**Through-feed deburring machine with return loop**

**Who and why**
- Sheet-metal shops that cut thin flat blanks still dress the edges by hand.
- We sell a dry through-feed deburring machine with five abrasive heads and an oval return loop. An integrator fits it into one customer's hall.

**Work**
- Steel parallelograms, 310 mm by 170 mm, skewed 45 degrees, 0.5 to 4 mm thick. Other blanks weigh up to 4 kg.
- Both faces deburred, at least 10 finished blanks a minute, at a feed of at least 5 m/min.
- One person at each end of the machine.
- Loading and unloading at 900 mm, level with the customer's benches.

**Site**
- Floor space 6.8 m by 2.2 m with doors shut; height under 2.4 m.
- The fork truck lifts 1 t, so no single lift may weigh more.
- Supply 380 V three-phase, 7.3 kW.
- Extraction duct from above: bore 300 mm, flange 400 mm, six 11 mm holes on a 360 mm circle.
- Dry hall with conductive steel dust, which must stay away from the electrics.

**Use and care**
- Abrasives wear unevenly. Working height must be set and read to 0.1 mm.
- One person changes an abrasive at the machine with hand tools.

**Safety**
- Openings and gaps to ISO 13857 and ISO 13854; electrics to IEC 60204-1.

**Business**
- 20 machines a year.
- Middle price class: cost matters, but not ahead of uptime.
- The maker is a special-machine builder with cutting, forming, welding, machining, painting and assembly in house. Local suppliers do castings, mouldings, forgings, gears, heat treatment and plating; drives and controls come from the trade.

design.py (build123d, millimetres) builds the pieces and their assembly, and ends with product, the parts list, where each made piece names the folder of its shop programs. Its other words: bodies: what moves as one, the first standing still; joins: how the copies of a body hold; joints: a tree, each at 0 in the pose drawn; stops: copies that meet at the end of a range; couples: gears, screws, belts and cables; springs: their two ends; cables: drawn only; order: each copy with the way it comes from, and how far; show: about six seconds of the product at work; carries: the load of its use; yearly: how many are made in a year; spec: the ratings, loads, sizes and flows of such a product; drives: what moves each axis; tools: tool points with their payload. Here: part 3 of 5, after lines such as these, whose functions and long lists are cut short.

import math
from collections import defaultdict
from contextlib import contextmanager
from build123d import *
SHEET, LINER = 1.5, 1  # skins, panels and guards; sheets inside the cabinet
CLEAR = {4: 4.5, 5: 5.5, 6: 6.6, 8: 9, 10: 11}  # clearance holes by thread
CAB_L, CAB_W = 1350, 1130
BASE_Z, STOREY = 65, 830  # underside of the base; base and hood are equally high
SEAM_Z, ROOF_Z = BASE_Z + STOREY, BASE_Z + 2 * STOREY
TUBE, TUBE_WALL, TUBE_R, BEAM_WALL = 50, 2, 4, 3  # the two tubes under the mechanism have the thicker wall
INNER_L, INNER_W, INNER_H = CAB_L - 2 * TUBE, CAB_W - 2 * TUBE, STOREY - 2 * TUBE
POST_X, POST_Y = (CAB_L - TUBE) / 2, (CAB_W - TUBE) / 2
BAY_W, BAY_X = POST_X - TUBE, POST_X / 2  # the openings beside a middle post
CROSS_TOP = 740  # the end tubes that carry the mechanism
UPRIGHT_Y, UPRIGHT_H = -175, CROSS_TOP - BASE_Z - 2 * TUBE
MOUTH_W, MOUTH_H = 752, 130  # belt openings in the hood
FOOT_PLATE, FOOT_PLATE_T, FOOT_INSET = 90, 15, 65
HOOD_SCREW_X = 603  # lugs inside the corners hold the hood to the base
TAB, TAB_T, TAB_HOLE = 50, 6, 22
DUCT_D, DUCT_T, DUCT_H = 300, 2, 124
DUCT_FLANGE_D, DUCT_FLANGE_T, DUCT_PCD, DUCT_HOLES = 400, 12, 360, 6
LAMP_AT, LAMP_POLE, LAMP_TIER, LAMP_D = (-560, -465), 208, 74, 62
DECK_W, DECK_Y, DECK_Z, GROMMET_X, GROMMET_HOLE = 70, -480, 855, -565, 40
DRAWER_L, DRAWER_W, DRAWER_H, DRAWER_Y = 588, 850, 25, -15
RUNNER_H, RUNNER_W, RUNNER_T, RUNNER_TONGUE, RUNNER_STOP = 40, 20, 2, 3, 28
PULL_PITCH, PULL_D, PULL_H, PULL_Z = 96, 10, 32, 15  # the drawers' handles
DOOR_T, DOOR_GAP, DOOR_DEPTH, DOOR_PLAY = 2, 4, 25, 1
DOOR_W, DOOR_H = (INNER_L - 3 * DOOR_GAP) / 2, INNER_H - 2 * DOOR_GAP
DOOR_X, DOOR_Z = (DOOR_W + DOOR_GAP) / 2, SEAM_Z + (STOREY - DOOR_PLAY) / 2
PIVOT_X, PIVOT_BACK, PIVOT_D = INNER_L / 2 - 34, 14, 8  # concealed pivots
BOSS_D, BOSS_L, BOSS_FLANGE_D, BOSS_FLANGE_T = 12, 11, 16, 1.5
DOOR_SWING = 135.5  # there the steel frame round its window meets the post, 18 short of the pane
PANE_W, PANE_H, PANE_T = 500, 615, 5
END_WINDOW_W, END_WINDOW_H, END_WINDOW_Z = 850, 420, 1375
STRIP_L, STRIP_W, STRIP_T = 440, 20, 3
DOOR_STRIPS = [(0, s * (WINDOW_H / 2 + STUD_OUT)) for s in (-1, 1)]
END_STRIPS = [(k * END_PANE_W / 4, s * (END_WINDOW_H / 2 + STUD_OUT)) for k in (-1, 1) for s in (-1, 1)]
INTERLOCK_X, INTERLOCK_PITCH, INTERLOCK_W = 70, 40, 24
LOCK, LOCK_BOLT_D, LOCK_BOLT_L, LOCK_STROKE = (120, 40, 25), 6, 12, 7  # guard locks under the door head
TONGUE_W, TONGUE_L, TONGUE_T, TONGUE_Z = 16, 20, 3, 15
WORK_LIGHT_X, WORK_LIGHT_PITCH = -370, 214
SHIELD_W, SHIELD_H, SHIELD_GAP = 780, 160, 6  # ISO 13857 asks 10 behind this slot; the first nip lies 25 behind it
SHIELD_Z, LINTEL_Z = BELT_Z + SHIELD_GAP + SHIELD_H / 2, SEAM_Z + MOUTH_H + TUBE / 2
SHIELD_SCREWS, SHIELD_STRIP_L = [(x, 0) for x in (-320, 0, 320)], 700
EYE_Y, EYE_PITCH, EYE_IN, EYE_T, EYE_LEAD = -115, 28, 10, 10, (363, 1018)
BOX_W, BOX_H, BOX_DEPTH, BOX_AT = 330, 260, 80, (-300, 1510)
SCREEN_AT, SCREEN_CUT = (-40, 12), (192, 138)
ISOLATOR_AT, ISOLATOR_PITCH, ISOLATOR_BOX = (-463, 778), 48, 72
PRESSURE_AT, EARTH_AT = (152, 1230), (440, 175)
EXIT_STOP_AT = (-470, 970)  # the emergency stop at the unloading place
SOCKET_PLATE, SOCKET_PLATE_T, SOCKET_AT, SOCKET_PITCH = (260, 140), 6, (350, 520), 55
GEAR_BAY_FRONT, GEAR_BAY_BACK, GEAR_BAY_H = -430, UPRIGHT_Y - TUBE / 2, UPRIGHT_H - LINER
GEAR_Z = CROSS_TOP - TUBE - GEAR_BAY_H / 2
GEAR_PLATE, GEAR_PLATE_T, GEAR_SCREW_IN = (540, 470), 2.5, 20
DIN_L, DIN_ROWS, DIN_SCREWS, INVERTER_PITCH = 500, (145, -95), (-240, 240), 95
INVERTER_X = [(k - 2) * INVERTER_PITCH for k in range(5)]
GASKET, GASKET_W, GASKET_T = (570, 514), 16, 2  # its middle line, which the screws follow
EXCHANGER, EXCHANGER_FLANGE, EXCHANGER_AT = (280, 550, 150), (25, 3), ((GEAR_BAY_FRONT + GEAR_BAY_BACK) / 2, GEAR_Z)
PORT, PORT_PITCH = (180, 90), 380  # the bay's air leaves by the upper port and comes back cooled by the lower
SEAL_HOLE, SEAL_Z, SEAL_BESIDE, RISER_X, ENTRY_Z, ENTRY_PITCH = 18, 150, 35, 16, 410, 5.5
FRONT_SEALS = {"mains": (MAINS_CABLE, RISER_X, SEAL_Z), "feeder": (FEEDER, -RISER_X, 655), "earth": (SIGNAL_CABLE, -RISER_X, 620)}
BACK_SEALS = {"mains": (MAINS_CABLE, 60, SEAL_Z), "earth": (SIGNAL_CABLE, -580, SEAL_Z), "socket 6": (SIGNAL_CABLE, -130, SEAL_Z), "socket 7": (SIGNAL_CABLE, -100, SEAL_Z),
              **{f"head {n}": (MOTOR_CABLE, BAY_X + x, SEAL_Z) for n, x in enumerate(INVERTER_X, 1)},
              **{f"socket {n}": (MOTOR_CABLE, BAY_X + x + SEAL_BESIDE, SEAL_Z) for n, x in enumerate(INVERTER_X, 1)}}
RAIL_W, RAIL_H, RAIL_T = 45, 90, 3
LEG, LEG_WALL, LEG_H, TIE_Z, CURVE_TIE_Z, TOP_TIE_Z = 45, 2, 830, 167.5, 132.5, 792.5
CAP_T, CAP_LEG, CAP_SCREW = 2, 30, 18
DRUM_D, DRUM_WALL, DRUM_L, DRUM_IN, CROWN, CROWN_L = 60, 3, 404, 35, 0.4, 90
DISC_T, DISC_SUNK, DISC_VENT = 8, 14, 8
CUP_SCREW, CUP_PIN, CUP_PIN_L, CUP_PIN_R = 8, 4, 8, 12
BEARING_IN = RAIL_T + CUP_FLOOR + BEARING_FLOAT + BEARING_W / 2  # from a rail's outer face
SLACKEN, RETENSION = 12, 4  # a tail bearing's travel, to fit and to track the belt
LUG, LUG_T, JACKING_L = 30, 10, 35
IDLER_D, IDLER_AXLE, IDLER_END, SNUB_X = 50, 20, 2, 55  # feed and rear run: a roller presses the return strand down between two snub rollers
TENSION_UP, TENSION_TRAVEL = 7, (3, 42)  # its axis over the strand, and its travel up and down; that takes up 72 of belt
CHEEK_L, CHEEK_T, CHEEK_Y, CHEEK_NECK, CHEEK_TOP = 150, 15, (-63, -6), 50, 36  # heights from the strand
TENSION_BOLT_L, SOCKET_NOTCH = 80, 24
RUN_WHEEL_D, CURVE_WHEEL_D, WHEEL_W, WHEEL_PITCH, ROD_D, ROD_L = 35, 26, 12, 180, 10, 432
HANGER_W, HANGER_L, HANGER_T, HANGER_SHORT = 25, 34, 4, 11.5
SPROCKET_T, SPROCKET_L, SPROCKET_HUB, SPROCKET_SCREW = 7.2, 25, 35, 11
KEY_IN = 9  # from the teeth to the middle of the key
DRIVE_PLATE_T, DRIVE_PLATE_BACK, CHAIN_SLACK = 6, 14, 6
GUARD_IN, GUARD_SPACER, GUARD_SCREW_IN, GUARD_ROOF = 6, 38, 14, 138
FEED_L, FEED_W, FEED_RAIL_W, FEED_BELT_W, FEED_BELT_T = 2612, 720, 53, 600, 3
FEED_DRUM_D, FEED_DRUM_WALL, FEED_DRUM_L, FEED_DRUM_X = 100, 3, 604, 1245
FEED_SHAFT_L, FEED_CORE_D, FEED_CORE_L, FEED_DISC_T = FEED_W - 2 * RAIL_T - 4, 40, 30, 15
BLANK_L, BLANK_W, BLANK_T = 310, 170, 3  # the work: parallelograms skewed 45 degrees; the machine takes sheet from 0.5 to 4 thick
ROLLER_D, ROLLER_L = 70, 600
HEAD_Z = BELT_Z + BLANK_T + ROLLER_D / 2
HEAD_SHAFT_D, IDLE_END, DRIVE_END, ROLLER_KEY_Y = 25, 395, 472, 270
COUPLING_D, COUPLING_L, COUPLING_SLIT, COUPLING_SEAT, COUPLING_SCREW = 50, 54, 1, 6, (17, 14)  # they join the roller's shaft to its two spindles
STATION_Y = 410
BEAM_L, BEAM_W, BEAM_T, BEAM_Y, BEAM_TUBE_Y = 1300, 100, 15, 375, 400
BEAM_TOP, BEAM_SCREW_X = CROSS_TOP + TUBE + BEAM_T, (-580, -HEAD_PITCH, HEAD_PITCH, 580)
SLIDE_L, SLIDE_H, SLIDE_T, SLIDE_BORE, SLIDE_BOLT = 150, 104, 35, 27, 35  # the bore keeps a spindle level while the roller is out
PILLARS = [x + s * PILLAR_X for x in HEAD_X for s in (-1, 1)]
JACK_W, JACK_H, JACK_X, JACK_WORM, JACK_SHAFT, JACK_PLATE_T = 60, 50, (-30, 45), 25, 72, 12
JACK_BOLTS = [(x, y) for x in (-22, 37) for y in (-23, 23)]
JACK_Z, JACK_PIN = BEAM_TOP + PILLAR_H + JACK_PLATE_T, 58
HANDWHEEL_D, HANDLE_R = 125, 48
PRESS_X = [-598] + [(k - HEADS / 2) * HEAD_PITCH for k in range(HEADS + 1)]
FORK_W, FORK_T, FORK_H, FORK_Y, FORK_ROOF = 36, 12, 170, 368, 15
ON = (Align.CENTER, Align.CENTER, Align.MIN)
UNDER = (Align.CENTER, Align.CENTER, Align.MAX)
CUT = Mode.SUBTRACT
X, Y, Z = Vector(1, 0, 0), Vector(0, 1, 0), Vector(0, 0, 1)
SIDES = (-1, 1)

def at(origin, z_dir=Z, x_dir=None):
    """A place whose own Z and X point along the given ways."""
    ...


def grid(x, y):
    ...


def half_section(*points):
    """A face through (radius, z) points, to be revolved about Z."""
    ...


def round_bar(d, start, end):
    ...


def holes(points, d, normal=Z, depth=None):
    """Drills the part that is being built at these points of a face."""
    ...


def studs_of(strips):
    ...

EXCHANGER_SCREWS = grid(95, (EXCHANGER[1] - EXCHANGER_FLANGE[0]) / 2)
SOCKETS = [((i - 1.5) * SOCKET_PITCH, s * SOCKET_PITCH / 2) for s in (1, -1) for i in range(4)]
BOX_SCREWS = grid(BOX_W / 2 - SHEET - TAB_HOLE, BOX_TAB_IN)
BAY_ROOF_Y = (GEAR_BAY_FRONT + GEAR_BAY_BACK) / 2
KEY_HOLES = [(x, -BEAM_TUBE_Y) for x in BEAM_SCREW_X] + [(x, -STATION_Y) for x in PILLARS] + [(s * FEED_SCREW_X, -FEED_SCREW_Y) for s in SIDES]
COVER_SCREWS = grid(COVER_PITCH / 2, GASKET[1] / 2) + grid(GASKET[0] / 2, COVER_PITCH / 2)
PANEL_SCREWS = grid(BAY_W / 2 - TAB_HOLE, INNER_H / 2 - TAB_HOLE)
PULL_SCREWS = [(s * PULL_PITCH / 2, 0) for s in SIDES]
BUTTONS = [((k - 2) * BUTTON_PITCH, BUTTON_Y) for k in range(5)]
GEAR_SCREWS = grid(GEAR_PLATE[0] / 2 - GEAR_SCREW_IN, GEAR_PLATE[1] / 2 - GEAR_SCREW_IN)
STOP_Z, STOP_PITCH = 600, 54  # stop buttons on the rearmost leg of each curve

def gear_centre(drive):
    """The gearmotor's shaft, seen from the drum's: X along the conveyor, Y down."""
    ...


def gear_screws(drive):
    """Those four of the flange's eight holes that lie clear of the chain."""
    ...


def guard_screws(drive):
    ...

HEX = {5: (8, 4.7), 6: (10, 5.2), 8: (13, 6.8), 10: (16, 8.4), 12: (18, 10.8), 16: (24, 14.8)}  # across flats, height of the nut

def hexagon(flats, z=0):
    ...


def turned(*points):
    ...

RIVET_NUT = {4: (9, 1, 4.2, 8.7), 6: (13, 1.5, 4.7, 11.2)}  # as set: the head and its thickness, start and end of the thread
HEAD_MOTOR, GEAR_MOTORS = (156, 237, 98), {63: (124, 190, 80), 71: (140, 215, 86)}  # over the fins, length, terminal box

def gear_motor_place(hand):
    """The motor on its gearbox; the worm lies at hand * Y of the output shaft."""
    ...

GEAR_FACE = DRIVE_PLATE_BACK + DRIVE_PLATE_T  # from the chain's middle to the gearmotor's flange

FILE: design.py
def make_abrasive_roller():
    with BuildPart() as roller:
        Cylinder(ROLLER_D / 2, ROLLER_L)
        chamfer(roller.edges().filter_by(GeomType.CIRCLE), 2)
        holes([(0, 0)], HEAD_SHAFT_D + 0.1)
        Box(16, 8.1, ROLLER_L, align=(Align.MIN, Align.CENTER, Align.CENTER), mode=CUT)
    return roller.part


COUPLING_SCREWS = grid(*COUPLING_SCREW)


def coupling_half():
    """Its bore lies along Y, its back toward +Z."""
    with BuildPart() as half:
        Cylinder(COUPLING_D / 2, COUPLING_L, rotation=(90, 0, 0))
        holes([(0, 0)], HEAD_SHAFT_D, Y)
        split(bisect_by=Plane.XY.offset(COUPLING_SLIT / 2))
    return half.part


def make_coupling_base():
    with BuildPart() as base:
        add(coupling_half())
        holes(COUPLING_SCREWS, 5)
    return base.part


def make_coupling_cap():
    with BuildPart() as cap:
        add(coupling_half())
        with Locations(*[(x, y, COUPLING_D / 2) for x, y in COUPLING_SCREWS]):
            CounterBoreHole(CLEAR[5] / 2, 4.5, COUPLING_D / 2 - COUPLING_SEAT)
    return cap.part


JACK_SCREW_END = HEAD_Z + SLIDE_H / 2 - JACK_Z  # the slide's top, seen from the jack's foot


def make_jack_case():
    with BuildPart() as case:
        with BuildSketch(), Locations((sum(JACK_X) / 2, 0)):
            RectangleRounded(JACK_X[1] - JACK_X[0], JACK_W, 3)
        extrude(amount=JACK_H)
        Cylinder(17, JACK_H + 46, align=ON)  # cover tube
        holes([(0, 0)], 18.1, depth=JACK_H + 44)
        holes(JACK_BOLTS, CLEAR[6])
        holes([(JACK_WORM, 0, JACK_H / 2)], 10.1, Y)
        holes([(JACK_WORM, 0, JACK_H / 2)], 32, Y, 15.1)
        holes([(JACK_WORM, -JACK_W / 2, JACK_H / 2 + 18)], 6, Y, 6)  # for the counter's pin
    return case.part


def make_jack_worm():
    with BuildPart() as worm:
        Cylinder(5, 2 * JACK_SHAFT)
        chamfer(worm.edges().filter_by(GeomType.CIRCLE), 0.6)
        revolve(half_section((0, -15), (13, -15), (15.8, -1), (15.8, 1), (13, 15), (0, 15)))
        holes([(0, 0, s * JACK_PIN) for s in SIDES], 4, X)
    return worm.part


def make_jack_screw():
    end = JACK_SCREW_END
    return turned((0, end - 20), (5, end - 20), (6, end - 19), (6, end + 9), (9, end + 9), (9, 42), (0, 42))


def make_counter():
    with BuildPart() as counter:
        with BuildSketch(), Locations((0, 7)):
            RectangleRounded(33, 47, 6)
        extrude(amount=19)
        holes([(0, 0)], 10.1)
        with Locations((0, 18)):
            Cylinder(3, 5, align=UNDER)
        with Locations((0, 30.5, 10)):
            Box(20, 2, 8, mode=CUT)  # window
    return counter.part


def make_handwheel():
    r = HANDWHEEL_D / 2 - 7
    with BuildPart() as wheel:  # its pin lies on z = 0
        with BuildSketch(Plane.XZ):
            Polygon((5, -8), (10, -8), (10, 6), (r, 11), (r, 17), (36, 17), (14, 14), (5, 14), align=None)
            with Locations((r, 15)):
                Circle(7)
        revolve()
        with Locations((0, -HANDLE_R, 12)):
            Cylinder(8, 12, align=ON)
        holes([(0, 0, 0)], 4, X, 11)
        holes([(0, -HANDLE_R, 24)], 6, depth=11)
    return wheel.part


def make_handle():
    return turned((0, -10), (3, -10), (3, 0), (7, 0), (9, 42), (7, 46), (0, 46))


# ---------------------------------------------------------------- bought: electrics

def make_din_rail():
    with BuildPart() as rail:  # EN 60715, 35 x 7.5
        with BuildSketch(Plane.YZ):
            Polygon((0, 0), (13.5, 0), (13.5, 6.5), (17.5, 6.5), (17.5, 7.5), (12.5, 7.5), (12.5, 1), (0, 1), align=None)
            mirror(about=Plane.YZ)
        extrude(amount=DIN_L / 2, both=True)
        holes([(x, 0) for x in DIN_SCREWS], CLEAR[5])
    return rail.part


DIN_UNITS = {  # width, height, depth, terminals in a row
    "Inverter": (72, 142, 130, 6), "Main breaker": (54, 82, 75, 3), "Branch breaker": (54, 82, 75, 3), "Control breaker": (36, 82, 75, 2), "Contactor": (45, 85, 95, 4),
    "Power supply": (40, 125, 115, 4), "Safety relay": (45, 100, 115, 6), "PLC": (150, 90, 83, 14), "Terminal row": (124, 56, 48, 12)}


def make_din_unit(name):
    width, height, depth, poles = DIN_UNITS[name]
    with BuildPart() as unit:
        with BuildSketch(Plane.YZ):  # clip at the back, terminal shoulders at the front
            Polygon((0, 7.5), (17.5, 7.5), (17.5, 6.5), (16.8, 6.5), (17.5, 4), (height / 2, 4), (height / 2, depth - 18), (height / 2 - 16, depth - 18),
                    (height / 2 - 16, depth), (0, depth), align=None)
            mirror(about=Plane.YZ)
        extrude(amount=width / 2, both=True)
        with Locations((0, 0, depth - 18)), GridLocations(width / poles, height - 16, poles, 2):
            Box(5, 6, 8, mode=CUT)
        with Locations((0, height / 12, depth)):
            Box(0.7 * width, height / 6, 2, mode=CUT)  # display, lamps or levers
    return unit.part


def make_touch_panel():
    with BuildPart() as panel:
        with BuildSketch():
            RectangleRounded(SCREEN_CUT[0] + 10, SCREEN_CUT[1] + 10, 5)
        extrude(amount=6)
        Box(SCREEN_CUT[0] - 0.6, SCREEN_CUT[1] - 0.6, 30, align=UNDER)
        with Locations((0, 0, 6)):
            Box(154, 96, 3, mode=CUT)
        with Locations((0, 0, -SHEET)), GridLocations(120, 0, 2, 1):
            Box(14, SCREEN_CUT[1] + 1.2, 4, align=UNDER)  # spring catches
    return panel.part


BUTTON_BODY = [(0, -50), (9.5, -50), (9.5, -14), (11, -14), (11, 0), (14.75, 0), (14.75, 11)]


def make_push_button():
    return turned(*BUTTON_BODY, (11.25, 11), (11.25, 13), (0, 13))


def make_stop_button():
    return turned(*BUTTON_BODY, (9, 11), (9, 20), (20, 22), (20, 32), (14, 39), (0, 39))


def make_ring_nut():
    with BuildPart() as nut:
        extrude(hexagon(27), 6)
        holes([(0, 0)], 22)
    return nut.part


def make_stop_station():
    with BuildPart() as station:
        with BuildSketch():
            RectangleRounded(68, 68, 6)
        extrude(amount=53)
        with Locations(*[(0, s * STOP_PITCH / 2, 53) for s in SIDES]):
            CounterBoreHole(CLEAR[4] / 2, 4.5, 50.5)
        holes([(0, 0, 53)], 22, depth=50)
    return station.part


def make_lamp_pole():
    r = LAMP_D / 2
    return turned((6, -14), (11, -14), (11, 0), (15, 0), (15, 4), (11, 4), (11, LAMP_POLE - 8), (r - 4, LAMP_POLE - 4), (r - 4, LAMP_POLE), (6, LAMP_POLE))


def make_lamp_tier():
    r = LAMP_D / 2
    return turned((0, 0), (r - 2, 0), (r, 2), (r, LAMP_TIER - 2), (r - 2, LAMP_TIER), (0, LAMP_TIER))


def make_isolator():
    with BuildPart() as switch:
        with BuildSketch():
            RectangleRounded(ISOLATOR_BOX, ISOLATOR_BOX, 6)  # its dust-tight housing
        extrude(amount=ISOLATOR_BOX)
        holes(grid(ISOLATOR_PITCH / 2, ISOLATOR_PITCH / 2), 4, depth=12)
        Cylinder(4, SHEET, align=UNDER)
    return switch.part


def make_isolator_plate():
    with BuildPart() as plate:
        with BuildSketch():
            RectangleRounded(88, 88, 4)
        extrude(amount=6)
        holes(grid(ISOLATOR_PITCH / 2, ISOLATOR_PITCH / 2), CLEAR[4])
        holes([(0, 0)], 8)
    return plate.part


def make_isolator_knob():
    with BuildPart() as knob:
        revolve(half_section((0, 0), (4, 0), (4, 6), (27, 6), (26, 14), (0, 14)))
        with BuildSketch(Plane.XY.offset(14)):
            SlotOverall(50, 12, 90)
        extrude(amount=18)
    return knob.part


def make_door_switch():
    """+Y faces the door. A spring shoots its bolt through the door's tongue; a solenoid draws it back."""
    with BuildPart() as switch:
        with Locations((0, INTERLOCK_W / 2)):
            Box(*LOCK, align=(Align.CENTER, Align.MAX, Align.MIN))
        with Locations((0, INTERLOCK_W / 2, TONGUE_Z)):
            Box(TONGUE_W + 4, 2 * TONGUE_L + 2, TONGUE_T + 2, mode=CUT)
        with Locations((0, 0, 0.5)):
            Cylinder(LOCK_BOLT_D / 2 + 0.05, LOCK_BOLT_L + LOCK_STROKE, align=ON, mode=CUT)
        holes([(s * INTERLOCK_PITCH / 2, 0) for s in SIDES], CLEAR[4])
    return switch.part


def make_lock_bolt():
    return round_bar(LOCK_BOLT_D, 0.5 + LOCK_STROKE, 0.5 + LOCK_STROKE + LOCK_BOLT_L)


LOCK_Z, ACTUATOR_Z = ROOF_Z - TUBE - RIVET_NUT[4][1], DOOR_Z + DOOR_H / 2 - DOOR_T  # the faces from which lock and actuator hang


def make_door_actuator():
    half = DOOR_DEPTH - PIVOT_BACK
    with BuildPart() as actuator:
        Box(INTERLOCK_PITCH + 20, 2 * half, 19, align=ON)
        chamfer(actuator.edges().filter_by(Axis.X).group_by(Axis.Z)[0], 1)
        with Locations((0, -half, TONGUE_Z + ACTUATOR_Z - LOCK_Z)):
            Box(TONGUE_W, TONGUE_L, TONGUE_T, align=(Align.CENTER, Align.MAX, Align.CENTER))
        holes([(0, -half - INTERLOCK_W / 2)], LOCK_BOLT_D + 1)
        holes([(s * INTERLOCK_PITCH / 2, 0) for s in SIDES], 4, depth=10)
    return actuator.part


def make_heat_exchanger():
    """Its back, with the two openings for the bay's air, lies on z = 0; hall air passes the openings in its face."""
    width, height, depth = EXCHANGER
    flange, t = EXCHANGER_FLANGE
    with BuildPart() as unit:
        Box(width, height, t, align=ON)
        Box(width, height - 2 * flange, depth, align=ON)
        with Locations(*[(0, s * PORT_PITCH / 2, 0) for s in SIDES]):
            Box(130, 50, 20, align=ON, mode=CUT)
        with Locations(*[(0, s * PORT_PITCH / 2, depth) for s in SIDES]):
            Box(200, 70, 10, align=UNDER, mode=CUT)
        holes(EXCHANGER_SCREWS, CLEAR[5])
    return unit.part


def make_photo_eye():
    with BuildPart() as eye:
        Box(EYE_PITCH + 12, 18, EYE_T, align=ON)
        Cylinder(5, EYE_T + 2, align=ON)
        holes([(s * EYE_PITCH / 2, 0) for s in SIDES], CLEAR[4])
    return eye.part


def make_pressure_switch():
    return turned((2, 12), (5, 12), (5, 0), (30, 0), (30, -34), (24, -40), (0, -40), (0, -10), (2, -10))


def make_work_light():
    with BuildPart() as light:
        Box(WORK_LIGHT_PITCH + 60, 30, 24, align=ON)
        chamfer(light.edges().filter_by(Axis.X).group_by(Axis.Z)[-1], 8)
        holes([(s * WORK_LIGHT_PITCH / 2, 0) for s in SIDES], 6, depth=14)
    return light.part


def make_mains_gland():
    with BuildPart() as gland:
        extrude(hexagon(25), 6.5)
        revolve(half_section((0, -9), (10, -9), (10, 9), (12, 9), (12, 22), (9, 27), (0, 27)))
        holes([(0, 0)], 13)
    return gland.part


PLUG_L, POWER_THREAD, SIGNAL_THREAD = 62, 23, 12


def make_socket(thread):
    with BuildPart() as socket:
        extrude(hexagon(27), 5)
        revolve(half_section((0, -12), (10, -12), (10, 5), (thread / 2, 5), (thread / 2, 18), (0, 18)))
    return socket.part


def make_plug(thread):
    r = thread / 2
    return turned((r, 7), (r + 3, 7), (r + 3, 28), (r + 1, 30), (r + 1, PLUG_L - 10), (r - 2, PLUG_L), (0, PLUG_L), (0, 18), (r, 18))


# ---------------------------------------------------------------- the work

def make_blank():
    long, short = (BLANK_L + BLANK_W) / 2, (BLANK_L - BLANK_W) / 2
    with BuildPart() as blank:
        with BuildSketch():
            Polygon((-short, -BLANK_W / 2), (long, -BLANK_W / 2), (short, BLANK_W / 2), (-long, BLANK_W / 2), align=None)
        extrude(amount=BLANK_T)
    return blank.part


# ================================================================ layout
# The functions below go through the build in the fitter's order. They note where each copy sits, and how it is held and moved.
# Each weldment is coated after its last weld, and before anything is screwed to it.

places, bodies = defaultdict(list), defaultdict(list, frame=[])
order, joins, joints, couples, stops, springs, drives, cables = [], [], [], [], [], [], [], []
benches = [order]  # the steps of the machine, and of the groups that are being built aside
terminals = {}  # where a cable meets a unit: body, point, and the way in which it leaves


def point(place, *local):
    return (place * Pos(*local)).position


def way_of(place, local=Z):
    return point(place, local) - place.position


def plain(vector):
    return [round(v, 4) for v in vector]


def copy(piece, place, body="frame"):
    places[piece].append(place)
    name = f"{piece}-{len(places[piece])}"
    if body != "frame":
        bodies[body].append(name)
    return name


def step(names, way, travel, **words):
    """way: where the copies come from; a list is a path of straight moves, from their place outward."""
    how = {"path": [plain(v) for v in way]} if isinstance(way, list) else {"from": plain(way), "travel": travel}
    benches[-1].append({"put": list(names), **(words or (how if benches[-1] else {}))})


def fit(piece, *where, way=None, travel=100, then=(), body="frame", **words):
    """Puts copies of a piece in their places. Without a way, each comes along its own Z. then: further moves outward."""
    names, ways = [], defaultdict(list)
    for place in where:
        names.append(copy(piece, place, body))
        ways[tuple(plain(way_of(place))) if way is None else ()].append(names[-1])
    for own, batch in ways.items():
        first = Vector(own) if own else way
        step(batch, [first * travel, *then] if then else first, travel, **words)
    return names


def join(kind, names, *others):
    joins.extend([a, b, kind] for a in names for b in others)


def weld(piece, place, *others, way=None, travel=100, body="frame"):
    names = fit(piece, place, way=way, travel=travel, body=body)
    join("weld", names, *others)
    return names[0]


def screws(piece, place, points, z=0, normal=Z, body="frame", then=()):
    """Screws or nuts at (x, y) points of a place, bearing on the level z."""
    travel = int(piece.rpartition("x")[2]) + 4 if "screw" in piece else 32
    return fit(piece, *[place * at(Vector(p) + Z * z, normal) for p in points], travel=travel, then=then, body=body)


def rivet_nuts(d, place, points, tube):
    """Sets rivet nuts in a tube's face. Gives the place on their heads."""
    join("crimp", screws(f"Rivet nut M{d}", place, points), tube)
    return place * Pos(0, 0, RIVET_NUT[d][1])


def clinch_nuts(d, sheet, *where, then=()):
    join("press", fit(f"Clinch nut M{d}", *where, travel=8, then=then), sheet)

@contextmanager
def aside(name, way, travel=1000):
    benches.append([])
    yield
    steps = benches.pop()
    benches[-1].append({"group": name, "steps": steps})
    step(["@" + name], way, travel)


def joint(name, place, on="frame", kind="hinge", axis=None, **words):
    joints.append({"name": name, "type": kind, "on": on, "moves": name, "at": plain(place.position), "axis": plain(axis or way_of(place)), **words})


def terminal(name, place, local, way, body="frame"):
    terminals[name] = (body, point(place, *local), way_of(place, way))


ACROSS = Rot(0, 0, 90)
FLIP = Rot(180, 0, 0)


# ---------------------------------------------------------------- cabinet

def bay(x, side, floor):
    """The back of a panel's skin in its opening; Z points into the cabinet."""
    return at((x, side * (CAB_W / 2 - TUBE_R), floor + STOREY / 2), Y * -side, X * side)


def corner_tabs(place, posts, rails):
    for (i, j), (x, y) in zip(grid(1, 1), PANEL_SCREWS):
        turn = {(-1, -1): 0, (1, -1): 90, (1, 1): 180, (-1, 1): 270}[i, j]
        weld("Corner tab", place * Pos(x, y) * Rot(0, 0, turn), posts[round(point(place, x, y).X / POST_X)], rails[j], way=way_of(place, -Z))


def long_side(side, floor, lower="Long tube", upper="Long tube", middle=True):
    """The front or the rear of base or hood: posts at -1, 0 and 1, tubes at -1 (below) and 1."""
    y = side * POST_Y
    rails = {-1: weld(lower, Pos(0, y, floor + TUBE / 2), way=Y * side)}
    turns = {(-1, -1, BASE_Z): 0, (-1, -1, SEAM_Z): 180}
    posts = {s: weld("Post", Pos(s * POST_X, y, floor) * Rot(0, 0, turns.get((s, side, floor), 90)), rails[-1], way=X * s) for s in SIDES}
    rails[1] = weld(upper, Pos(0, y, floor + STOREY - TUBE / 2), *posts.values())
    piece, z, tube = ("Tapped lug", SEAM_Z - LUG_T, rails[1]) if floor == BASE_Z else ("Hood lug", SEAM_Z, rails[-1])
    for s in SIDES:
        weld(piece, Pos(s * HOOD_SCREW_X, side * (INNER_W - LUG) / 2, z), tube, way=Y * -side)
    if middle:
        posts[0] = weld("Middle post", Pos(0, y, floor + TUBE), *rails.values(), way=Y * side)
        for s in SIDES:
            corner_tabs(bay(s * BAY_X, side, floor), posts, rails)
    return posts, rails


def wall(side):
    return at((side * (CAB_L + SHEET) / 2 - SHEET / 2, 0, SEAM_Z), X, Y)


def on_wall(side, y, z):
    """A place on the outside of an end wall."""
    return at((side * (CAB_L / 2 + SHEET), y, z), X * side, Y * side)


BAY_BACK, BAY_FRONT = (at((0, y, GEAR_Z), -Y, X) for y in (GEAR_BAY_BACK, GEAR_BAY_FRONT + SHEET))


def gear_plate(side):
    return BAY_BACK * Pos(side * BAY_X, 0, SHEET + TAB_T)


FEET = [(i * (CAB_L / 2 - FOOT_INSET), j * (CAB_W / 2 - FOOT_INSET)) for j in SIDES for i in (-1, 0, 1)]


def weld_base():
    with aside("base front", -Y):
        front, front_rails = long_side(-1, BASE_Z)
    low = {i: weld("Cross tube" if i else "Floor tube", Pos(i * POST_X, 0, BASE_Z + TUBE / 2) * ACROSS, front[i] if i else front_rails[-1]) for i in (-1, 0, 1)}
    high = {i: weld("Cross tube", Pos(i * POST_X, 0, CROSS_TOP - TUBE / 2) * ACROSS, front[i]) for i in SIDES}
    with aside("base rear", Y):
        rear, rear_rails = long_side(1, BASE_Z)
    join("weld", [low[0]], rear_rails[-1])
    for i in SIDES:
        join("weld", [low[i], high[i]], rear[i])
    for (x, y), turn in zip(FEET, (0, 0, 90, 270, 180, 180)):
        weld("Foot plate", Pos(x, y, BASE_Z - FOOT_PLATE_T) * Rot(0, 0, turn), (front_rails if y < 0 else rear_rails)[-1], low[round(x / POST_X)], way=-Z)
    floor = weld("Floor sheet", Pos(0, 0, BASE_Z + TUBE), *low.values(), way=[Z * 20, X * 1400])
    uprights = {i: weld("Upright", Pos(i * POST_X, UPRIGHT_Y, BASE_Z + TUBE), low[i], *[high[i]] * abs(i) if i else [], way=X * i if i else Z) for i in (-1, 0, 1)}
    back = weld("Bay back", BAY_BACK, floor, *uprights.values(), way=X, travel=1400)  # the bay's seams are stitch welded, then closed with sealant
    for s in SIDES:
        for x, z in GEAR_SCREWS:
            weld("Corner tab", gear_plate(s) * Pos(x, z, -TAB_T) * Rot(0, 0, 180 * (x > 0)), back)
    with aside("bay front", X, 1400):
        face = weld("Bay front", BAY_FRONT, floor, *high.values())
        clinch_nuts(5, face, *[BAY_FRONT * Pos(s * BAY_X + x, y) * FLIP for s in SIDES for x, y in COVER_SCREWS])
    weld("Bay roof", Pos(0, BAY_ROOF_Y, CROSS_TOP - TUBE) * FLIP, back, face, *high.values(), way=X, travel=1400)
    tubes = [weld("Beam tube", at((0, s * BEAM_TUBE_Y, CROSS_TOP + TUBE / 2), Z, X * s), *high.values()) for s in SIDES]
    for x, dx in grid(BAY_X, BAY_W / 2 - 2):
        weld("Drawer runner", at((x + dx, DRAWER_Y, CROSS_TOP - RUNNER_H / 2), X * -dx, Y), *tubes, way=-Z, travel=6)
    weld("Deck strip", Pos(0, DECK_Y, DECK_Z), front_rails[1], way=[Y * 40, Z * 100])
    weld("Base left wall", wall(-1), front[-1], rear[-1], low[-1], high[-1], way=-X)
    with aside("base right wall", X, 100):
        right = weld("Base right wall", wall(1), front[1], rear[1], low[1], high[1])
        clinch_nuts(5, right, *[on_wall(1, *EXCHANGER_AT) * Pos(x, y, -SHEET) * FLIP for x, y in EXCHANGER_SCREWS])
    weld("Socket plate", on_wall(1, *SOCKET_AT), right)


def fit_feet_and_beams():
    with aside("feet", -Z, 70):
        fit("Levelling foot", *[Pos(x, y) for x, y in FEET])
        fit("Nut M16", *[Pos(x, y, BASE_Z - FOOT_PLATE_T - HEX[16][1]) for x, y in FEET])
    for s in SIDES:
        with aside("front beam" if s < 0 else "rear beam", Z):
            beam = fit("Station beam", at((0, s * BEAM_Y, BEAM_TOP - BEAM_T / 2), Z, X * s))
            join("weld", fit("Press post", *[at((x, s * FORK_Y + FORK_T / 2, BEAM_TOP), -Y, X) for x in PRESS_X], way=Z), *beam)
            fit("Pillar", *[Pos(x, s * STATION_Y, BEAM_TOP) for x in PILLARS])
            screws("Cap screw M10x30", Pos(0, s * STATION_Y, BEAM_TOP), [(x, 0) for x in PILLARS], -BEAM_T, -Z)  # tightened once the slides have spaced the pillars
        screws("Cap screw M10x16", Pos(0, s * BEAM_TUBE_Y, CROSS_TOP), [(x, 0) for x in BEAM_SCREW_X], TUBE - BEAM_WALL, -Z, then=[-Z * 200, Y * s * 300])


def fit_electrics():
    inverters = [("Inverter", x) for x in INVERTER_X]
    power = [("Main breaker", -200), ("Contactor", -135), ("Contactor", -80), ("Branch breaker", -15), ("Branch breaker", 50), ("Terminal row", 165)]
    control = [("Control breaker", -210), ("Power supply", -160), ("PLC", -50), ("Safety relay", 62), ("Terminal row", 165)]
    for x, y in KEY_HOLES:
        fit("Blanking plug", Pos(x, y, CROSS_TOP - TUBE) * FLIP, travel=150, then=[X * (math.copysign(BAY_X, x) - x), -Y * 300])
    for sheet, seals in ((BAY_BACK, BACK_SEALS), (BAY_FRONT, FRONT_SEALS)):
        for d, x, z in seals.values():
            fit(f"Cable seal {d}", sheet * Pos(x, z - GEAR_Z), travel=30)
    join("press", fit("Cable entry", BAY_FRONT * Pos(0, ENTRY_Z - GEAR_Z), travel=30), "Bay front-1")
    for side, rows in ((-1, (power, control)), (1, (inverters, inverters))):
        plate = gear_plate(side)
        with aside("control gear" if side < 0 else "inverters", -Y, 600):
            sheet = fit("Electrical plate", plate)
            clinch_nuts(5, *sheet, *[plate * Pos(x, y) * FLIP for x in DIN_SCREWS for y in DIN_ROWS])
            for y, row in zip(DIN_ROWS, rows):
                place = plate * Pos(0, y, GEAR_PLATE_T)
                rail = fit("DIN rail", place)
                screws("Button screw M5x8", place, [(x, 0) for x in DIN_SCREWS], 1)
                for piece, x in row:
                    unit = fit(piece, place * Pos(x, 0))
                    join("snap", unit, *rail)
                    for end, s in (("top", 1), ("bottom", -1)):
                        terminal(f"{unit[0]} {end}", place, (x, s * DIN_UNITS[piece][1] / 2, DIN_UNITS[piece][2] - 28), Y * s)
        screws("Button screw M6x8", plate, GEAR_SCREWS, GEAR_PLATE_T)
    exchanger = on_wall(1, *EXCHANGER_AT)  # 350 W keep the bay 12 K above the hall
    fit("Heat exchanger", exchanger)
    screws("Button screw M5x8", exchanger, EXCHANGER_SCREWS, EXCHANGER_FLANGE[1])
    for s in SIDES:
        terminal(f"fan {s}", exchanger, (2 * s - 53, 35 - PORT_PITCH / 2, 0), -Z)  # its leads pass the lower port
    switch = on_wall(-1, *ISOLATOR_AT)
    fit("Isolator", switch * Pos(0, 0, -SHEET) * FLIP)
    step([copy("Isolator plate", switch), copy("Isolator knob", switch)], -X, 50)
    screws("Button screw M4x16", switch, grid(ISOLATOR_PITCH / 2, ISOLATOR_PITCH / 2), 6)
    terminal("isolator in", switch, (-14, -12, -ISOLATOR_BOX - SHEET), -Z)
    terminal("isolator out", switch, (14, 12, -ISOLATOR_BOX - SHEET), -Z)
    terminal("isolator earth", switch, (14, -12, -ISOLATOR_BOX - SHEET), -Z)
    earth = on_wall(-1, *EARTH_AT)
    screws("Button screw M6x16", earth, [(0, 0)])
    screws("Nut M6", earth, [(0, 0)], -SHEET, -Z, then=[X * 200, Y * 300])
    terminal("earth", earth, (0, 0, -16), -Z)
    *outlets, inlet = [on_wall(1, *SOCKET_AT) * Pos(x, y, SOCKET_PLATE_T) for x, y in SOCKETS]
    fit("Mains gland", inlet)
    terminal("mains", inlet, (0, 0, 40), -Z)
    for piece, batch in (("Socket", outlets[:5]), ("Signal socket", outlets[5:]), ("Plug", outlets[:5]), ("Signal plug", outlets[5:])):
        fit(piece, *batch)  # no stop button's plug fits a motor's socket
    for k, place in enumerate(outlets, 1):
        terminal(f"socket {k}", place, (0, 0, -12), -Z)
        terminal(f"plug {k}", place, (0, 0, PLUG_L), Z)
    fit("Grommet", Pos(GROMMET_X, DECK_Y, DECK_Z))


def lintel(side):
    """Its Y points into the cabinet."""
    return at((side * POST_X, 0, LINTEL_Z), Z, Y * side)


def clinch_studs(place, strips, sheet, t, body="frame"):
    """Their heads lie flush with the outside, under the paint."""
    join("press", fit("Clinch stud", *[place * Pos(x, y, -t) for x, y in studs_of(strips)], way=way_of(place, -Z), body=body), sheet)


def glaze(place, piece, strips, body="frame"):
    fit(piece, place, body=body)
    fit("Pane strip", *[place * Pos(x, y, PANE_T) for x, y in strips], body=body)
    screws("Nut M5", place, studs_of(strips), PANE_T + STRIP_T, body=body)


END_WINDOW, HOOD_EARTH = at((CAB_L / 2, 0, END_WINDOW_Z), -X, -Y), at((-INNER_L / 2, -SHIELD_W / 2 - 25, LINTEL_Z), X)
HEAD_TUBE_Z, HOOD_CABLE_Z = ROOF_Z - TUBE / 2, ROOF_Z - 110
HOOD_EYES = {s: (at((s * -GROMMET_X, DECK_Y, LINTEL_Z + TUBE / 2), Z, X * s), at((s * (DUCT_FLANGE_D + TUBE) / 2, DECK_Y, HOOD_CABLE_Z), X * s, Z)) for s in SIDES}


def pivots(side):
    """A door's lower and upper pivot on the faces of sill and head, each with its Z toward the door."""
    return [at((side * PIVOT_X, PIVOT_BACK - CAB_W / 2, SEAM_Z + (STOREY - s * INNER_H) / 2), Z * s, X) for s in (1, -1)]


def weld_hood():
    with aside("hood front", -Y):
        front, front_rails = long_side(-1, SEAM_Z, "Door sill", "Door head", middle=False)
        for s in SIDES:
            for place, tube in zip(pivots(s), front_rails.values()):
                weld("Pivot boss", place * FLIP, tube, way=way_of(place))
    ends = {s: [weld("Lintel", lintel(s), front[s], way=Y), weld("Cross tube", Pos(s * POST_X, 0, HEAD_TUBE_Z) * ACROSS, front[s])] for s in SIDES}
    rafters = [weld("Cross tube", Pos(s * DUCT_FLANGE_D / 2, 0, HEAD_TUBE_Z) * ACROSS, front_rails[1]) for s in SIDES]
    with aside("hood rear", Y):
        rear, rear_rails = long_side(1, SEAM_Z)
    join("weld", rafters, rear_rails[1])
    weld("Lamp plate", Pos(*LAMP_AT, ROOF_Z - TAB_T), front_rails[1], ends[-1][1])
    weld("Weld stud", HOOD_EARTH, ends[-1][0])
    for s, piece, rafter in zip(SIDES, ("Hood left wall", "Hood right wall"), rafters):
        join("weld", ends[s], rear[s])
        for place, tube in zip(HOOD_EYES[s], (ends[s][0], rafter)):
            weld("Cable eye", place, tube)
        jambs = [weld("Jamb", Pos(s * POST_X, j * (MOUTH_W + TUBE) / 2, SEAM_Z), ends[s][0], way=-Z) for j in SIDES]
        sheet = weld(piece, wall(s), front[s], rear[s], *ends[s], *jambs, way=X * s)
    clinch_studs(END_WINDOW, END_STRIPS, sheet, SHEET)
    roof = weld("Roof", Pos(0, 0, ROOF_Z), front_rails[1], rear_rails[1], *rafters)
    collar = weld("Duct collar", Pos(0, 0, ROOF_Z + SHEET), roof)
    weld("Duct flange", Pos(0, 0, ROOF_Z + SHEET + DUCT_H - DUCT_FLANGE_T), collar)


def fit_control_box():
    back = on_wall(-1, *BOX_AT)
    face = back * Pos(0, 0, BOX_DEPTH)
    fit("Grommet", back * Pos(0, 0, -SHEET))
    with aside("control box", -X, 200):
        box = fit("Control box", face * Rot(0, 180, 0))
        for x, y in BOX_SCREWS:
            weld("Corner tab", back * Pos(x, y) * Rot(0, 0, 180 * (x > 0)), *box, way=X)
        join("snap", fit("Touch panel", face * Pos(*SCREEN_AT)), *box)
        for piece, spot in zip(("Green button", "Red button", "Green button", "Red button", "Stop button"), BUTTONS):
            button = fit(piece, face * Pos(*spot))
            terminal(button[0], face, (*spot, -50), -Z)
        screws("Ring nut", face, BUTTONS, -SHEET, -Z)
    screws("Button screw M6x8", back, BOX_SCREWS, -SHEET, -Z)
    terminal("screen", face, (0, 8, -30), -Z)


def dress_hood():
    glaze(END_WINDOW, "End pane", END_STRIPS)
    fit_control_box()
    fit("Grommet", *HOOD_EYES[-1], *HOOD_EYES[1])
    screws("Nut M5", HOOD_EARTH, [(0, 0)], 1)
    terminal("hood earth", HOOD_EARTH, (0, 0, 16), Z)
    lamp = Pos(*LAMP_AT, ROOF_Z + SHEET)
    step([copy("Lamp pole", lamp)] + [copy(f"{colour} lamp", lamp * Pos(0, 0, LAMP_POLE + k * LAMP_TIER)) for k, colour in enumerate(("Red", "Yellow", "Green"))], Z, 50)
    screws("Ring nut", lamp, [(0, 0)], -SHEET - TAB_T, -Z, then=[Y * 200, -Z * STOREY])
    terminal("lamp", lamp, (0, 0, LAMP_POLE), -Z)
    gauge = on_wall(-1, *PRESSURE_AT)
    fit("Pressure switch", gauge * Pos(0, 0, -SHEET), way=X)
    screws("Nut M10", gauge, [(0, 0)])
    terminal("pressure", gauge, (0, 0, -40 - SHEET), -Z)
    exit_stop = on_wall(1, *EXIT_STOP_AT)
    fit("Stop button", exit_stop)
    screws("Ring nut", exit_stop, [(0, 0)], -SHEET, -Z, then=[-X * 60])
    terminal("exit stop", exit_stop, (0, 0, -50), -Z)
    eye_screws, switch_screws = ([(s * pitch / 2, 0) for s in SIDES] for pitch in (EYE_PITCH, INTERLOCK_PITCH))
    for n, s in enumerate(SIDES, 1):
        face = rivet_nuts(6, lintel(s) * at((0, TUBE / 2, 0), Y, -X), SHIELD_SCREWS, f"Lintel-{n}")
        fit("Mouth shield", face * Pos(0, SHIELD_Z - LINTEL_Z))
        fit("Shield strip", face * Pos(0, 0, PANE_T))
        screws("Button screw M6x20", face, SHIELD_SCREWS, PANE_T + STRIP_T)
        eye = rivet_nuts(4, lintel(s) * Pos(EYE_Y, EYE_IN, -TUBE / 2) * FLIP, eye_screws, f"Lintel-{n}")
        fit("Photo eye", eye)
        screws("Button screw M4x20", eye, eye_screws, EYE_T)
        terminal(f"eye {s}", eye, (-s * (EYE_PITCH / 2 + 6), 0, 6), X * -s)
        switch = rivet_nuts(4, at((s * INTERLOCK_X, INTERLOCK_W / 2 - POST_Y, ROOF_Z - TUBE), -Z, X), switch_screws, "Door head-1")
        lock = "left lock" if s < 0 else "right lock"
        unit = [copy("Door switch", switch), copy("Lock bolt", switch, lock)]
        step(unit, -Z, 100)
        joint(lock, switch, kind="slide", axis=Z, range=[0, LOCK_STROKE])
        stops.extend({"joint": lock, "at": end, "between": unit[::-1]} for end in (0, LOCK_STROKE))
        drives.append({"joint": lock, "by": unit, "rated": 5, "peak": 10, "speed": 100})
        screws("Cap screw M4x35", switch, switch_screws, 25)
        terminal(f"door switch {s}", switch, (0, INTERLOCK_W / 2 - LOCK[1], 14), -Y)
    light = at((WORK_LIGHT_X, -INNER_W / 2, HEAD_TUBE_Z), Y, X)
    fit("Work light", light)
    screws("Button screw M6x10", light, [(s * WORK_LIGHT_PITCH / 2, 0) for s in SIDES], -TUBE_WALL, -Z, then=[-Y * TUBE])
    terminal("work light", light, (-WORK_LIGHT_PITCH / 2 - 30, 0, 10), -X)


def hang_door(side):
    body = "left door" if side < 0 else "right door"
    face = at((side * DOOR_X, -CAB_W / 2, DOOR_Z), Y, X * side)
    inside = face * Pos(0, 0, DOOR_T)
    switch, bolt = (f"{piece}-{1 + (side > 0)}" for piece in ("Door switch", "Lock bolt"))
    with aside(body, -Y, 200):
        door = fit("Door", face, body=body)
        clinch_studs(inside, DOOR_STRIPS, *door, DOOR_T, body)
        frame = weld("Window frame", face * FLIP, *door, body=body)
        if side > 0:
            knob = at((26, -CAB_W / 2, 1075), -Y)
            weld("Weld stud", knob, *door, body=body)
            fit("Door knob", knob, body=body)
        for place, s in zip(pivots(side), SIDES):
            join("press", fit("Door bush", place * Pos(0, 0, DOOR_GAP + s * DOOR_PLAY / 2), way=way_of(place, -Z), body=body), *door)
        glaze(inside, "Door pane", DOOR_STRIPS, body)
        actuator = at((side * INTERLOCK_X, PIVOT_BACK - CAB_W / 2, ACTUATOR_Z), -Z, X)
        catch = fit("Door actuator", actuator, way=Y, body=body)
        screws("Button screw M4x10", actuator, [(s * INTERLOCK_PITCH / 2, 0) for s in SIDES], -DOOR_T, -Z, body)
    order[-1]["aside"] = {bolt: plain(Z * LOCK_STROKE)}  # drawn back by the lock's auxiliary release
    for place in pivots(side):
        fit("Shoulder screw", place * Pos(0, 0, BOSS_FLANGE_T), travel=30, then=[Y * 45, X * side * -70, way_of(place) * 300, Y * CAB_W])
    joint(body, pivots(side)[0], axis=Z * side, range=[0, DOOR_SWING], holds_by=[catch[0], bolt], after={body.replace("door", "lock"): LOCK_STROKE})
    stops.append({"joint": body, "at": DOOR_SWING, "between": [frame, f"Post-{5 + (side > 0)}"]})
    stops.append({"joint": body, "at": 0, "between": [catch[0], switch]})


def build_hood():
    with aside("hood", Z):
        weld_hood()
        dress_hood()
    for x, y in grid(HOOD_SCREW_X, (INNER_W - LUG) / 2):
        fit("Cap screw M8x20", Pos(x, y, SEAM_Z + LUG_T), travel=125, then=[Y * y])


def close_cabinet():
    for k, s in enumerate(SIDES):
        hatch, way_out = BAY_FRONT * Pos(s * BAY_X, 0, SHEET), [Z * 60, -Y * 200]
        join("glue", fit("Cover gasket", hatch, travel=40, then=way_out), "Bay front-1")
        fit("Bay cover", hatch * Pos(0, 0, GASKET_T), travel=40, then=way_out)  # it stays shut when a panel comes off for the drawer
        screws("Button screw M5x8", hatch, COVER_SCREWS, GASKET_T + LINER)
        seat = Pos(s * BAY_X, DRAWER_Y, CROSS_TOP - RUNNER_H + RUNNER_T)
        with aside(f"drawer {k + 1}", -Y):
            drawer, front = fit("Dust drawer", seat), seat * at((0, -DRAWER_W / 2, PULL_Z), -Y, X)
            fit("Drawer handle", front)
            screws("Button screw M5x8", front, PULL_SCREWS, -SHEET, -Z)
        join("rests", drawer, f"Drawer runner-{2 * k + 1}", f"Drawer runner-{2 * k + 2}")
        hang_door(s)
    for side, floor in ((-1, BASE_Z), (1, BASE_Z), (1, SEAM_Z)):
        for s in SIDES:
            face = bay(s * BAY_X, side, floor) * Pos(0, 0, -SHEET)
            fit("Panel", face, way=Y * side)
            screws("Button screw M6x8", face, PANEL_SCREWS, normal=-Z)


# ---------------------------------------------------------------- parts that the conveyors share

def chain_line(place, drive):
    """place: the head drum's axis in the chain's plane, Z outward, X toward the gearmotor. Gives 1 if its Y points down, and the chain's place."""
    down = 1 if way_of(place, Y).Z < 0 else -1
    return down, place * Rot(0, 0, down * drive["angle"])


def drive_plate_place(place):
    return place * (Pos(0, 0, -GEAR_FACE) if way_of(place, Y).Z < 0 else Pos(0, 0, -DRIVE_PLATE_BACK) * FLIP)


def earth_stud_place(place, drive):
    x, y = drive["earth"]
    return place * Pos(x, chain_line(place, drive)[0] * y, -GEAR_FACE) * FLIP


def weld_drive_plate(place, drive, carriers, way):
    """Its stud is masked for coating, and bonds the conveyor's frame to the motor's earth core."""
    plate = weld(f"{drive['name']} drive plate", drive_plate_place(place), *carriers, way=way)
    weld("Weld stud", earth_stud_place(place, drive), plate, travel=30)


def fit_sprocket(line, body, on_drum=True):
    """On a drum its hub points inward; on a gearmotor, which comes with its key, outward."""
    hub = line * FLIP if on_drum else line
    if on_drum:
        fit("Key 6x6x20", hub * Pos(0, 0, KEY_IN), way=way_of(line, X), travel=8, then=[way_of(line) * 100], body=body)
    sprocket = fit("Sprocket", hub, way=way_of(line), travel=60, body=body)
    fit("Set screw M6x5", hub * at((SPROCKET_HUB / 2, 0, SPROCKET_SCREW), X), travel=50, body=body)
    return sprocket[0]


def fit_chain_drive(name, place, drive, gearmotor, head_sprocket):
    case, output, frame, rated, rpm = gearmotor
    down, line = chain_line(place, drive)
    centre, rotor = gear_centre(drive), f"{name} gear"
    hand = -drive["hand"] if "hand" in drive else down  # under a curve the motor points back toward the cone
    flange = place * Pos(centre.X, down * centre.Y, -GEAR_FACE) * Rot(0, 0, 180 * (hand != down))
    shaft = line * Pos(centre.length, 0)
    unit = [copy(case, flange), copy(output, shaft * Pos(0, 0, -GEAR_FACE), rotor)]
    screws("Nut M5", earth_stud_place(place, drive), [(0, 0)], 1)
    terminal(f"{name} frame", earth_stud_place(place, drive), (0, 0, 16), Z)
    step(unit, [way_of(place, -Z) * 45, -Z * 250], 0)
    screws("Button screw M8x16", place, [(p.X, down * p.Y) for p in gear_screws(drive)], -DRIVE_PLATE_BACK)
    sprocket = fit_sprocket(shaft, rotor, on_drum=False)
    chain = fit(f"{drive['chain']} chain", line, in_place="opened")
    spots = [(x, down * y) for x, y in guard_screws(drive)]
    screws("Guard spacer", place, spots, -DRIVE_PLATE_BACK)
    face = GUARD_SPACER + SHEET - DRIVE_PLATE_BACK
    guard = place * at((sum(drive["guard"][:2]) / 2, down * (drive["low"] - GUARD_IN), face), -Z, X * down)
    fit(f"{drive['name']} chain guard", guard, way=Y * round(way_of(place).Y))
    screws("Button screw M6x45", place, spots, face)
    d, _, box = GEAR_MOTORS[frame]
    terminal(f"{name} motor", flange * gear_motor_place(hand), (0, 0.8 * d, -0.2 * d - box / 2), Y)
    terminal(f"{name} motor earth", flange * gear_motor_place(hand), (-hand * box / 3, 0.8 * d, -0.2 * d - box / 2), Y)
    joint(rotor, shaft)
    couples.append({"follows": rotor, "drive": name, "between": [sprocket, head_sprocket], "belt": chain[0]})
    drives.append({"joint": name, "by": unit, "rated": rated, "peak": 1.5 * rated, "speed": 6 * rpm})


def cup_places(drum, ends):
    """For each end of a drum or cone: its bearing, its cup, and the web behind the cup, with Z pointing out through it."""
    for s, z in zip(SIDES, ends):
        out, back = way_of(drum, Z * s), point(drum, 0, 0, z + s * (BEARING_IN - RAIL_T))
        pin = Z * (-1 if out.Z > 0.01 else 1)
        yield drum * Pos(0, 0, z), at(back, -out, pin - out * pin.dot(out)), at(back, (out.X, out.Y, 0), pin)


def fit_cups(piece, drum, ends, body, shaft):
    """Presses a bearing on each end of a drum or cone, and slips its cup over it."""
    for bearing, cup, _ in cup_places(drum, ends):
        rings = [copy("Bearing inner ring", bearing, body), copy("Bearing outer ring", bearing)]
        step(rings, way_of(cup, -Z), 30)
        fit(piece, cup, way=way_of(cup, -Z), travel=30)
        join("press", rings[:1], shaft)


def screw_cups(piece, drum, ends):
    for n, (_, _, web) in enumerate(cup_places(drum, ends), len(places[piece]) - 1):
        if piece == "Cone cup":
            join("press", fit("Cup pin", web * Pos(CUP_PIN_R, 0, RAIL_T - CUP_PIN_L / 2), travel=20), f"{piece}-{n}")
        screws("Button screw M8x10", web, [(0, 0)], RAIL_T)  # their heads lie on the rails' faces


def fit_take_ups(name, lugs, travel=0):
    """lugs: the two of a tail drum, each with its face toward the bearing and Z away from it."""
    for n, (lug, other) in enumerate(zip(lugs, lugs[::-1]), 1):
        inward = Y * math.copysign(60, other.position.Y - lug.position.Y)
        with aside(f"{name} take-up {n}", [way_of(lug) * (SLACKEN + LUG_T + 1), inward, -Z * 150]):
            fit(f"Hex bolt M8x{JACKING_L + travel}", lug * Pos(0, 0, JACKING_L + travel - SLACKEN))
            fit("Nut M8", lug * Pos(0, 0, LUG_T), way=way_of(lug, -Z))


def weld_cheeks(strand, drum_l, rails):
    """strand: the middle of the return strand's underside at the tensioner."""
    for s, rail in zip(SIDES, rails):
        weld("Tensioner cheek", strand * at((0, s * (drum_l / 2 + IDLER_END), 0), Y * s, X * -s), rail, way=-Z)


def fit_tensioner(run, strand, drum_l):
    cheek = drum_l / 2 + IDLER_END
    fit(f"{run} tension roller", strand * at((0, 0, TENSION_UP), Y, X), way=[Z * (CHEEK_Y[0] - TENSION_UP - IDLER_AXLE / 2 - 2), X * CHEEK_L, -Y * FEED_W])
    for side in SIDES:
        snub = strand * at((side * SNUB_X, 0, -IDLER_D / 2), Y, X)
        fit(f"{run} snub roller", snub, way=[-Z * 20, X * side * SNUB_X, -Y * FEED_W])
        fit("Button screw M8x25", *[snub * at((0, 0, s * (cheek + CHEEK_T)), Z * s) for s in SIDES], travel=40)
    fit(f"Hex bolt M8x{TENSION_BOLT_L}", *[strand * Pos(0, s * (cheek + CHEEK_T / 2), TENSION_UP + IDLER_AXLE / 2 + TENSION_BOLT_L) for s in SIDES])


def weld_drum(drum, body):
    axle = fit("Drum shaft", drum, body=body)
    discs = [weld("Drum disc", drum * at((0, 0, s * (DRUM_L / 2 - DISC_SUNK - DISC_T)), Z * s), *axle, body=body) for s in SIDES]
    return axle[0], weld("Drum tube", drum, *discs, travel=DRUM_L + 100, body=body)


def weld_feed_drum(drum, body):
    """A jig holds the two stubs in line."""
    tube = fit("Feed drum tube", drum, body=body)[0]
    for n, end in enumerate((drum, drum * FLIP), 1):
        with aside(f"{body} drum end {n}", way_of(end), 100):
            stub = fit("Feed drum shaft", end, body=body)
            weld("Feed drum disc", end * Pos(0, 0, FEED_DRUM_L / 2 - DISC_SUNK - FEED_DISC_T), *stub, tube, body=body)
    return tube


def fit_return_rod(rod, wheel, screwed, path, piece="Return rod", length=ROD_L, spots=(-WHEEL_PITCH, 0, WHEEL_PITCH)):
    """Wheels that carry the return strand. screwed: the ends that are screwed to a hanger."""
    with aside(f"{piece.lower()} {len(places[piece]) + 1}", path):
        axle = fit(piece, rod)
        for z in spots:
            join("glue", fit(wheel, rod * Pos(0, 0, z), travel=FEED_W), *axle)  # their inner rings, with retaining compound
    fit("Button screw M6x10", *[rod * at((0, 0, s * (length / 2 + HANGER_T)), Z * s) for s in screwed], travel=50)


def clinch_rail_end(end, rail):
    """end: the middle of the lower edge of a rail's end, Y up, Z along the rail."""
    clinch_nuts(5, rail, end * at((0, RAIL_T, CAP_SCREW), Y), then=[way_of(end, -Z) * 60])


def fit_end_cap(piece, end):
    fit(piece, end * Pos(0, 0, -2 * CAP_T), way=way_of(end, -Y))
    fit("Button screw M5x8", end * at((0, -CAP_T, CAP_SCREW), -Y), travel=12)


def leg_frame(middle, legs, z=TIE_Z, top_tie=False):
    """Ties between two legs that lie along the X of middle."""
    ties = [weld("Cross tie", middle * Pos(0, 0, z), *legs, way=way_of(middle, Y))]
    if top_tie:
        ties.append(weld("Cross tie", middle * Pos(0, 0, TOP_TIE_Z), *legs, way=-Z))
    return ties


# ---------------------------------------------------------------- conveyors

GEARMOTORS = {  # case, output, motor frame, N m, rpm
    "feed": ("Feed gearmotor", "Feed gear shaft", 71, 60, 18), "slope": ("Slope gearmotor", "Run gear shaft", 63, 26, 45),
    "rear run": ("Rear gearmotor", "Run gear shaft", 63, 26, 45), "right curve": ("Right gearmotor", "Curve gear shaft", 71, 39, 68),
    "left curve": ("Left gearmotor", "Curve gear shaft", 71, 39, 68)}
waiting = []  # the loop's drives go on once its modules are bolted together


def fit_bearing_unit(size, unit, place, ring_x, fixed, turning):
    """Slips a flanged unit on its shaft, its ring's grub screw toward ring_x."""
    ring = at(place.position, way_of(place), ring_x)
    step([copy(f"{size} housing", place, fixed), copy(f"{size} ring", ring, turning)], way_of(place, -Z), 130)
    fit("Set screw M6x5", ring * at((unit["bore"] / 2 + 5, 0, unit["height"] - 4.5), X), travel=8, body=turning)
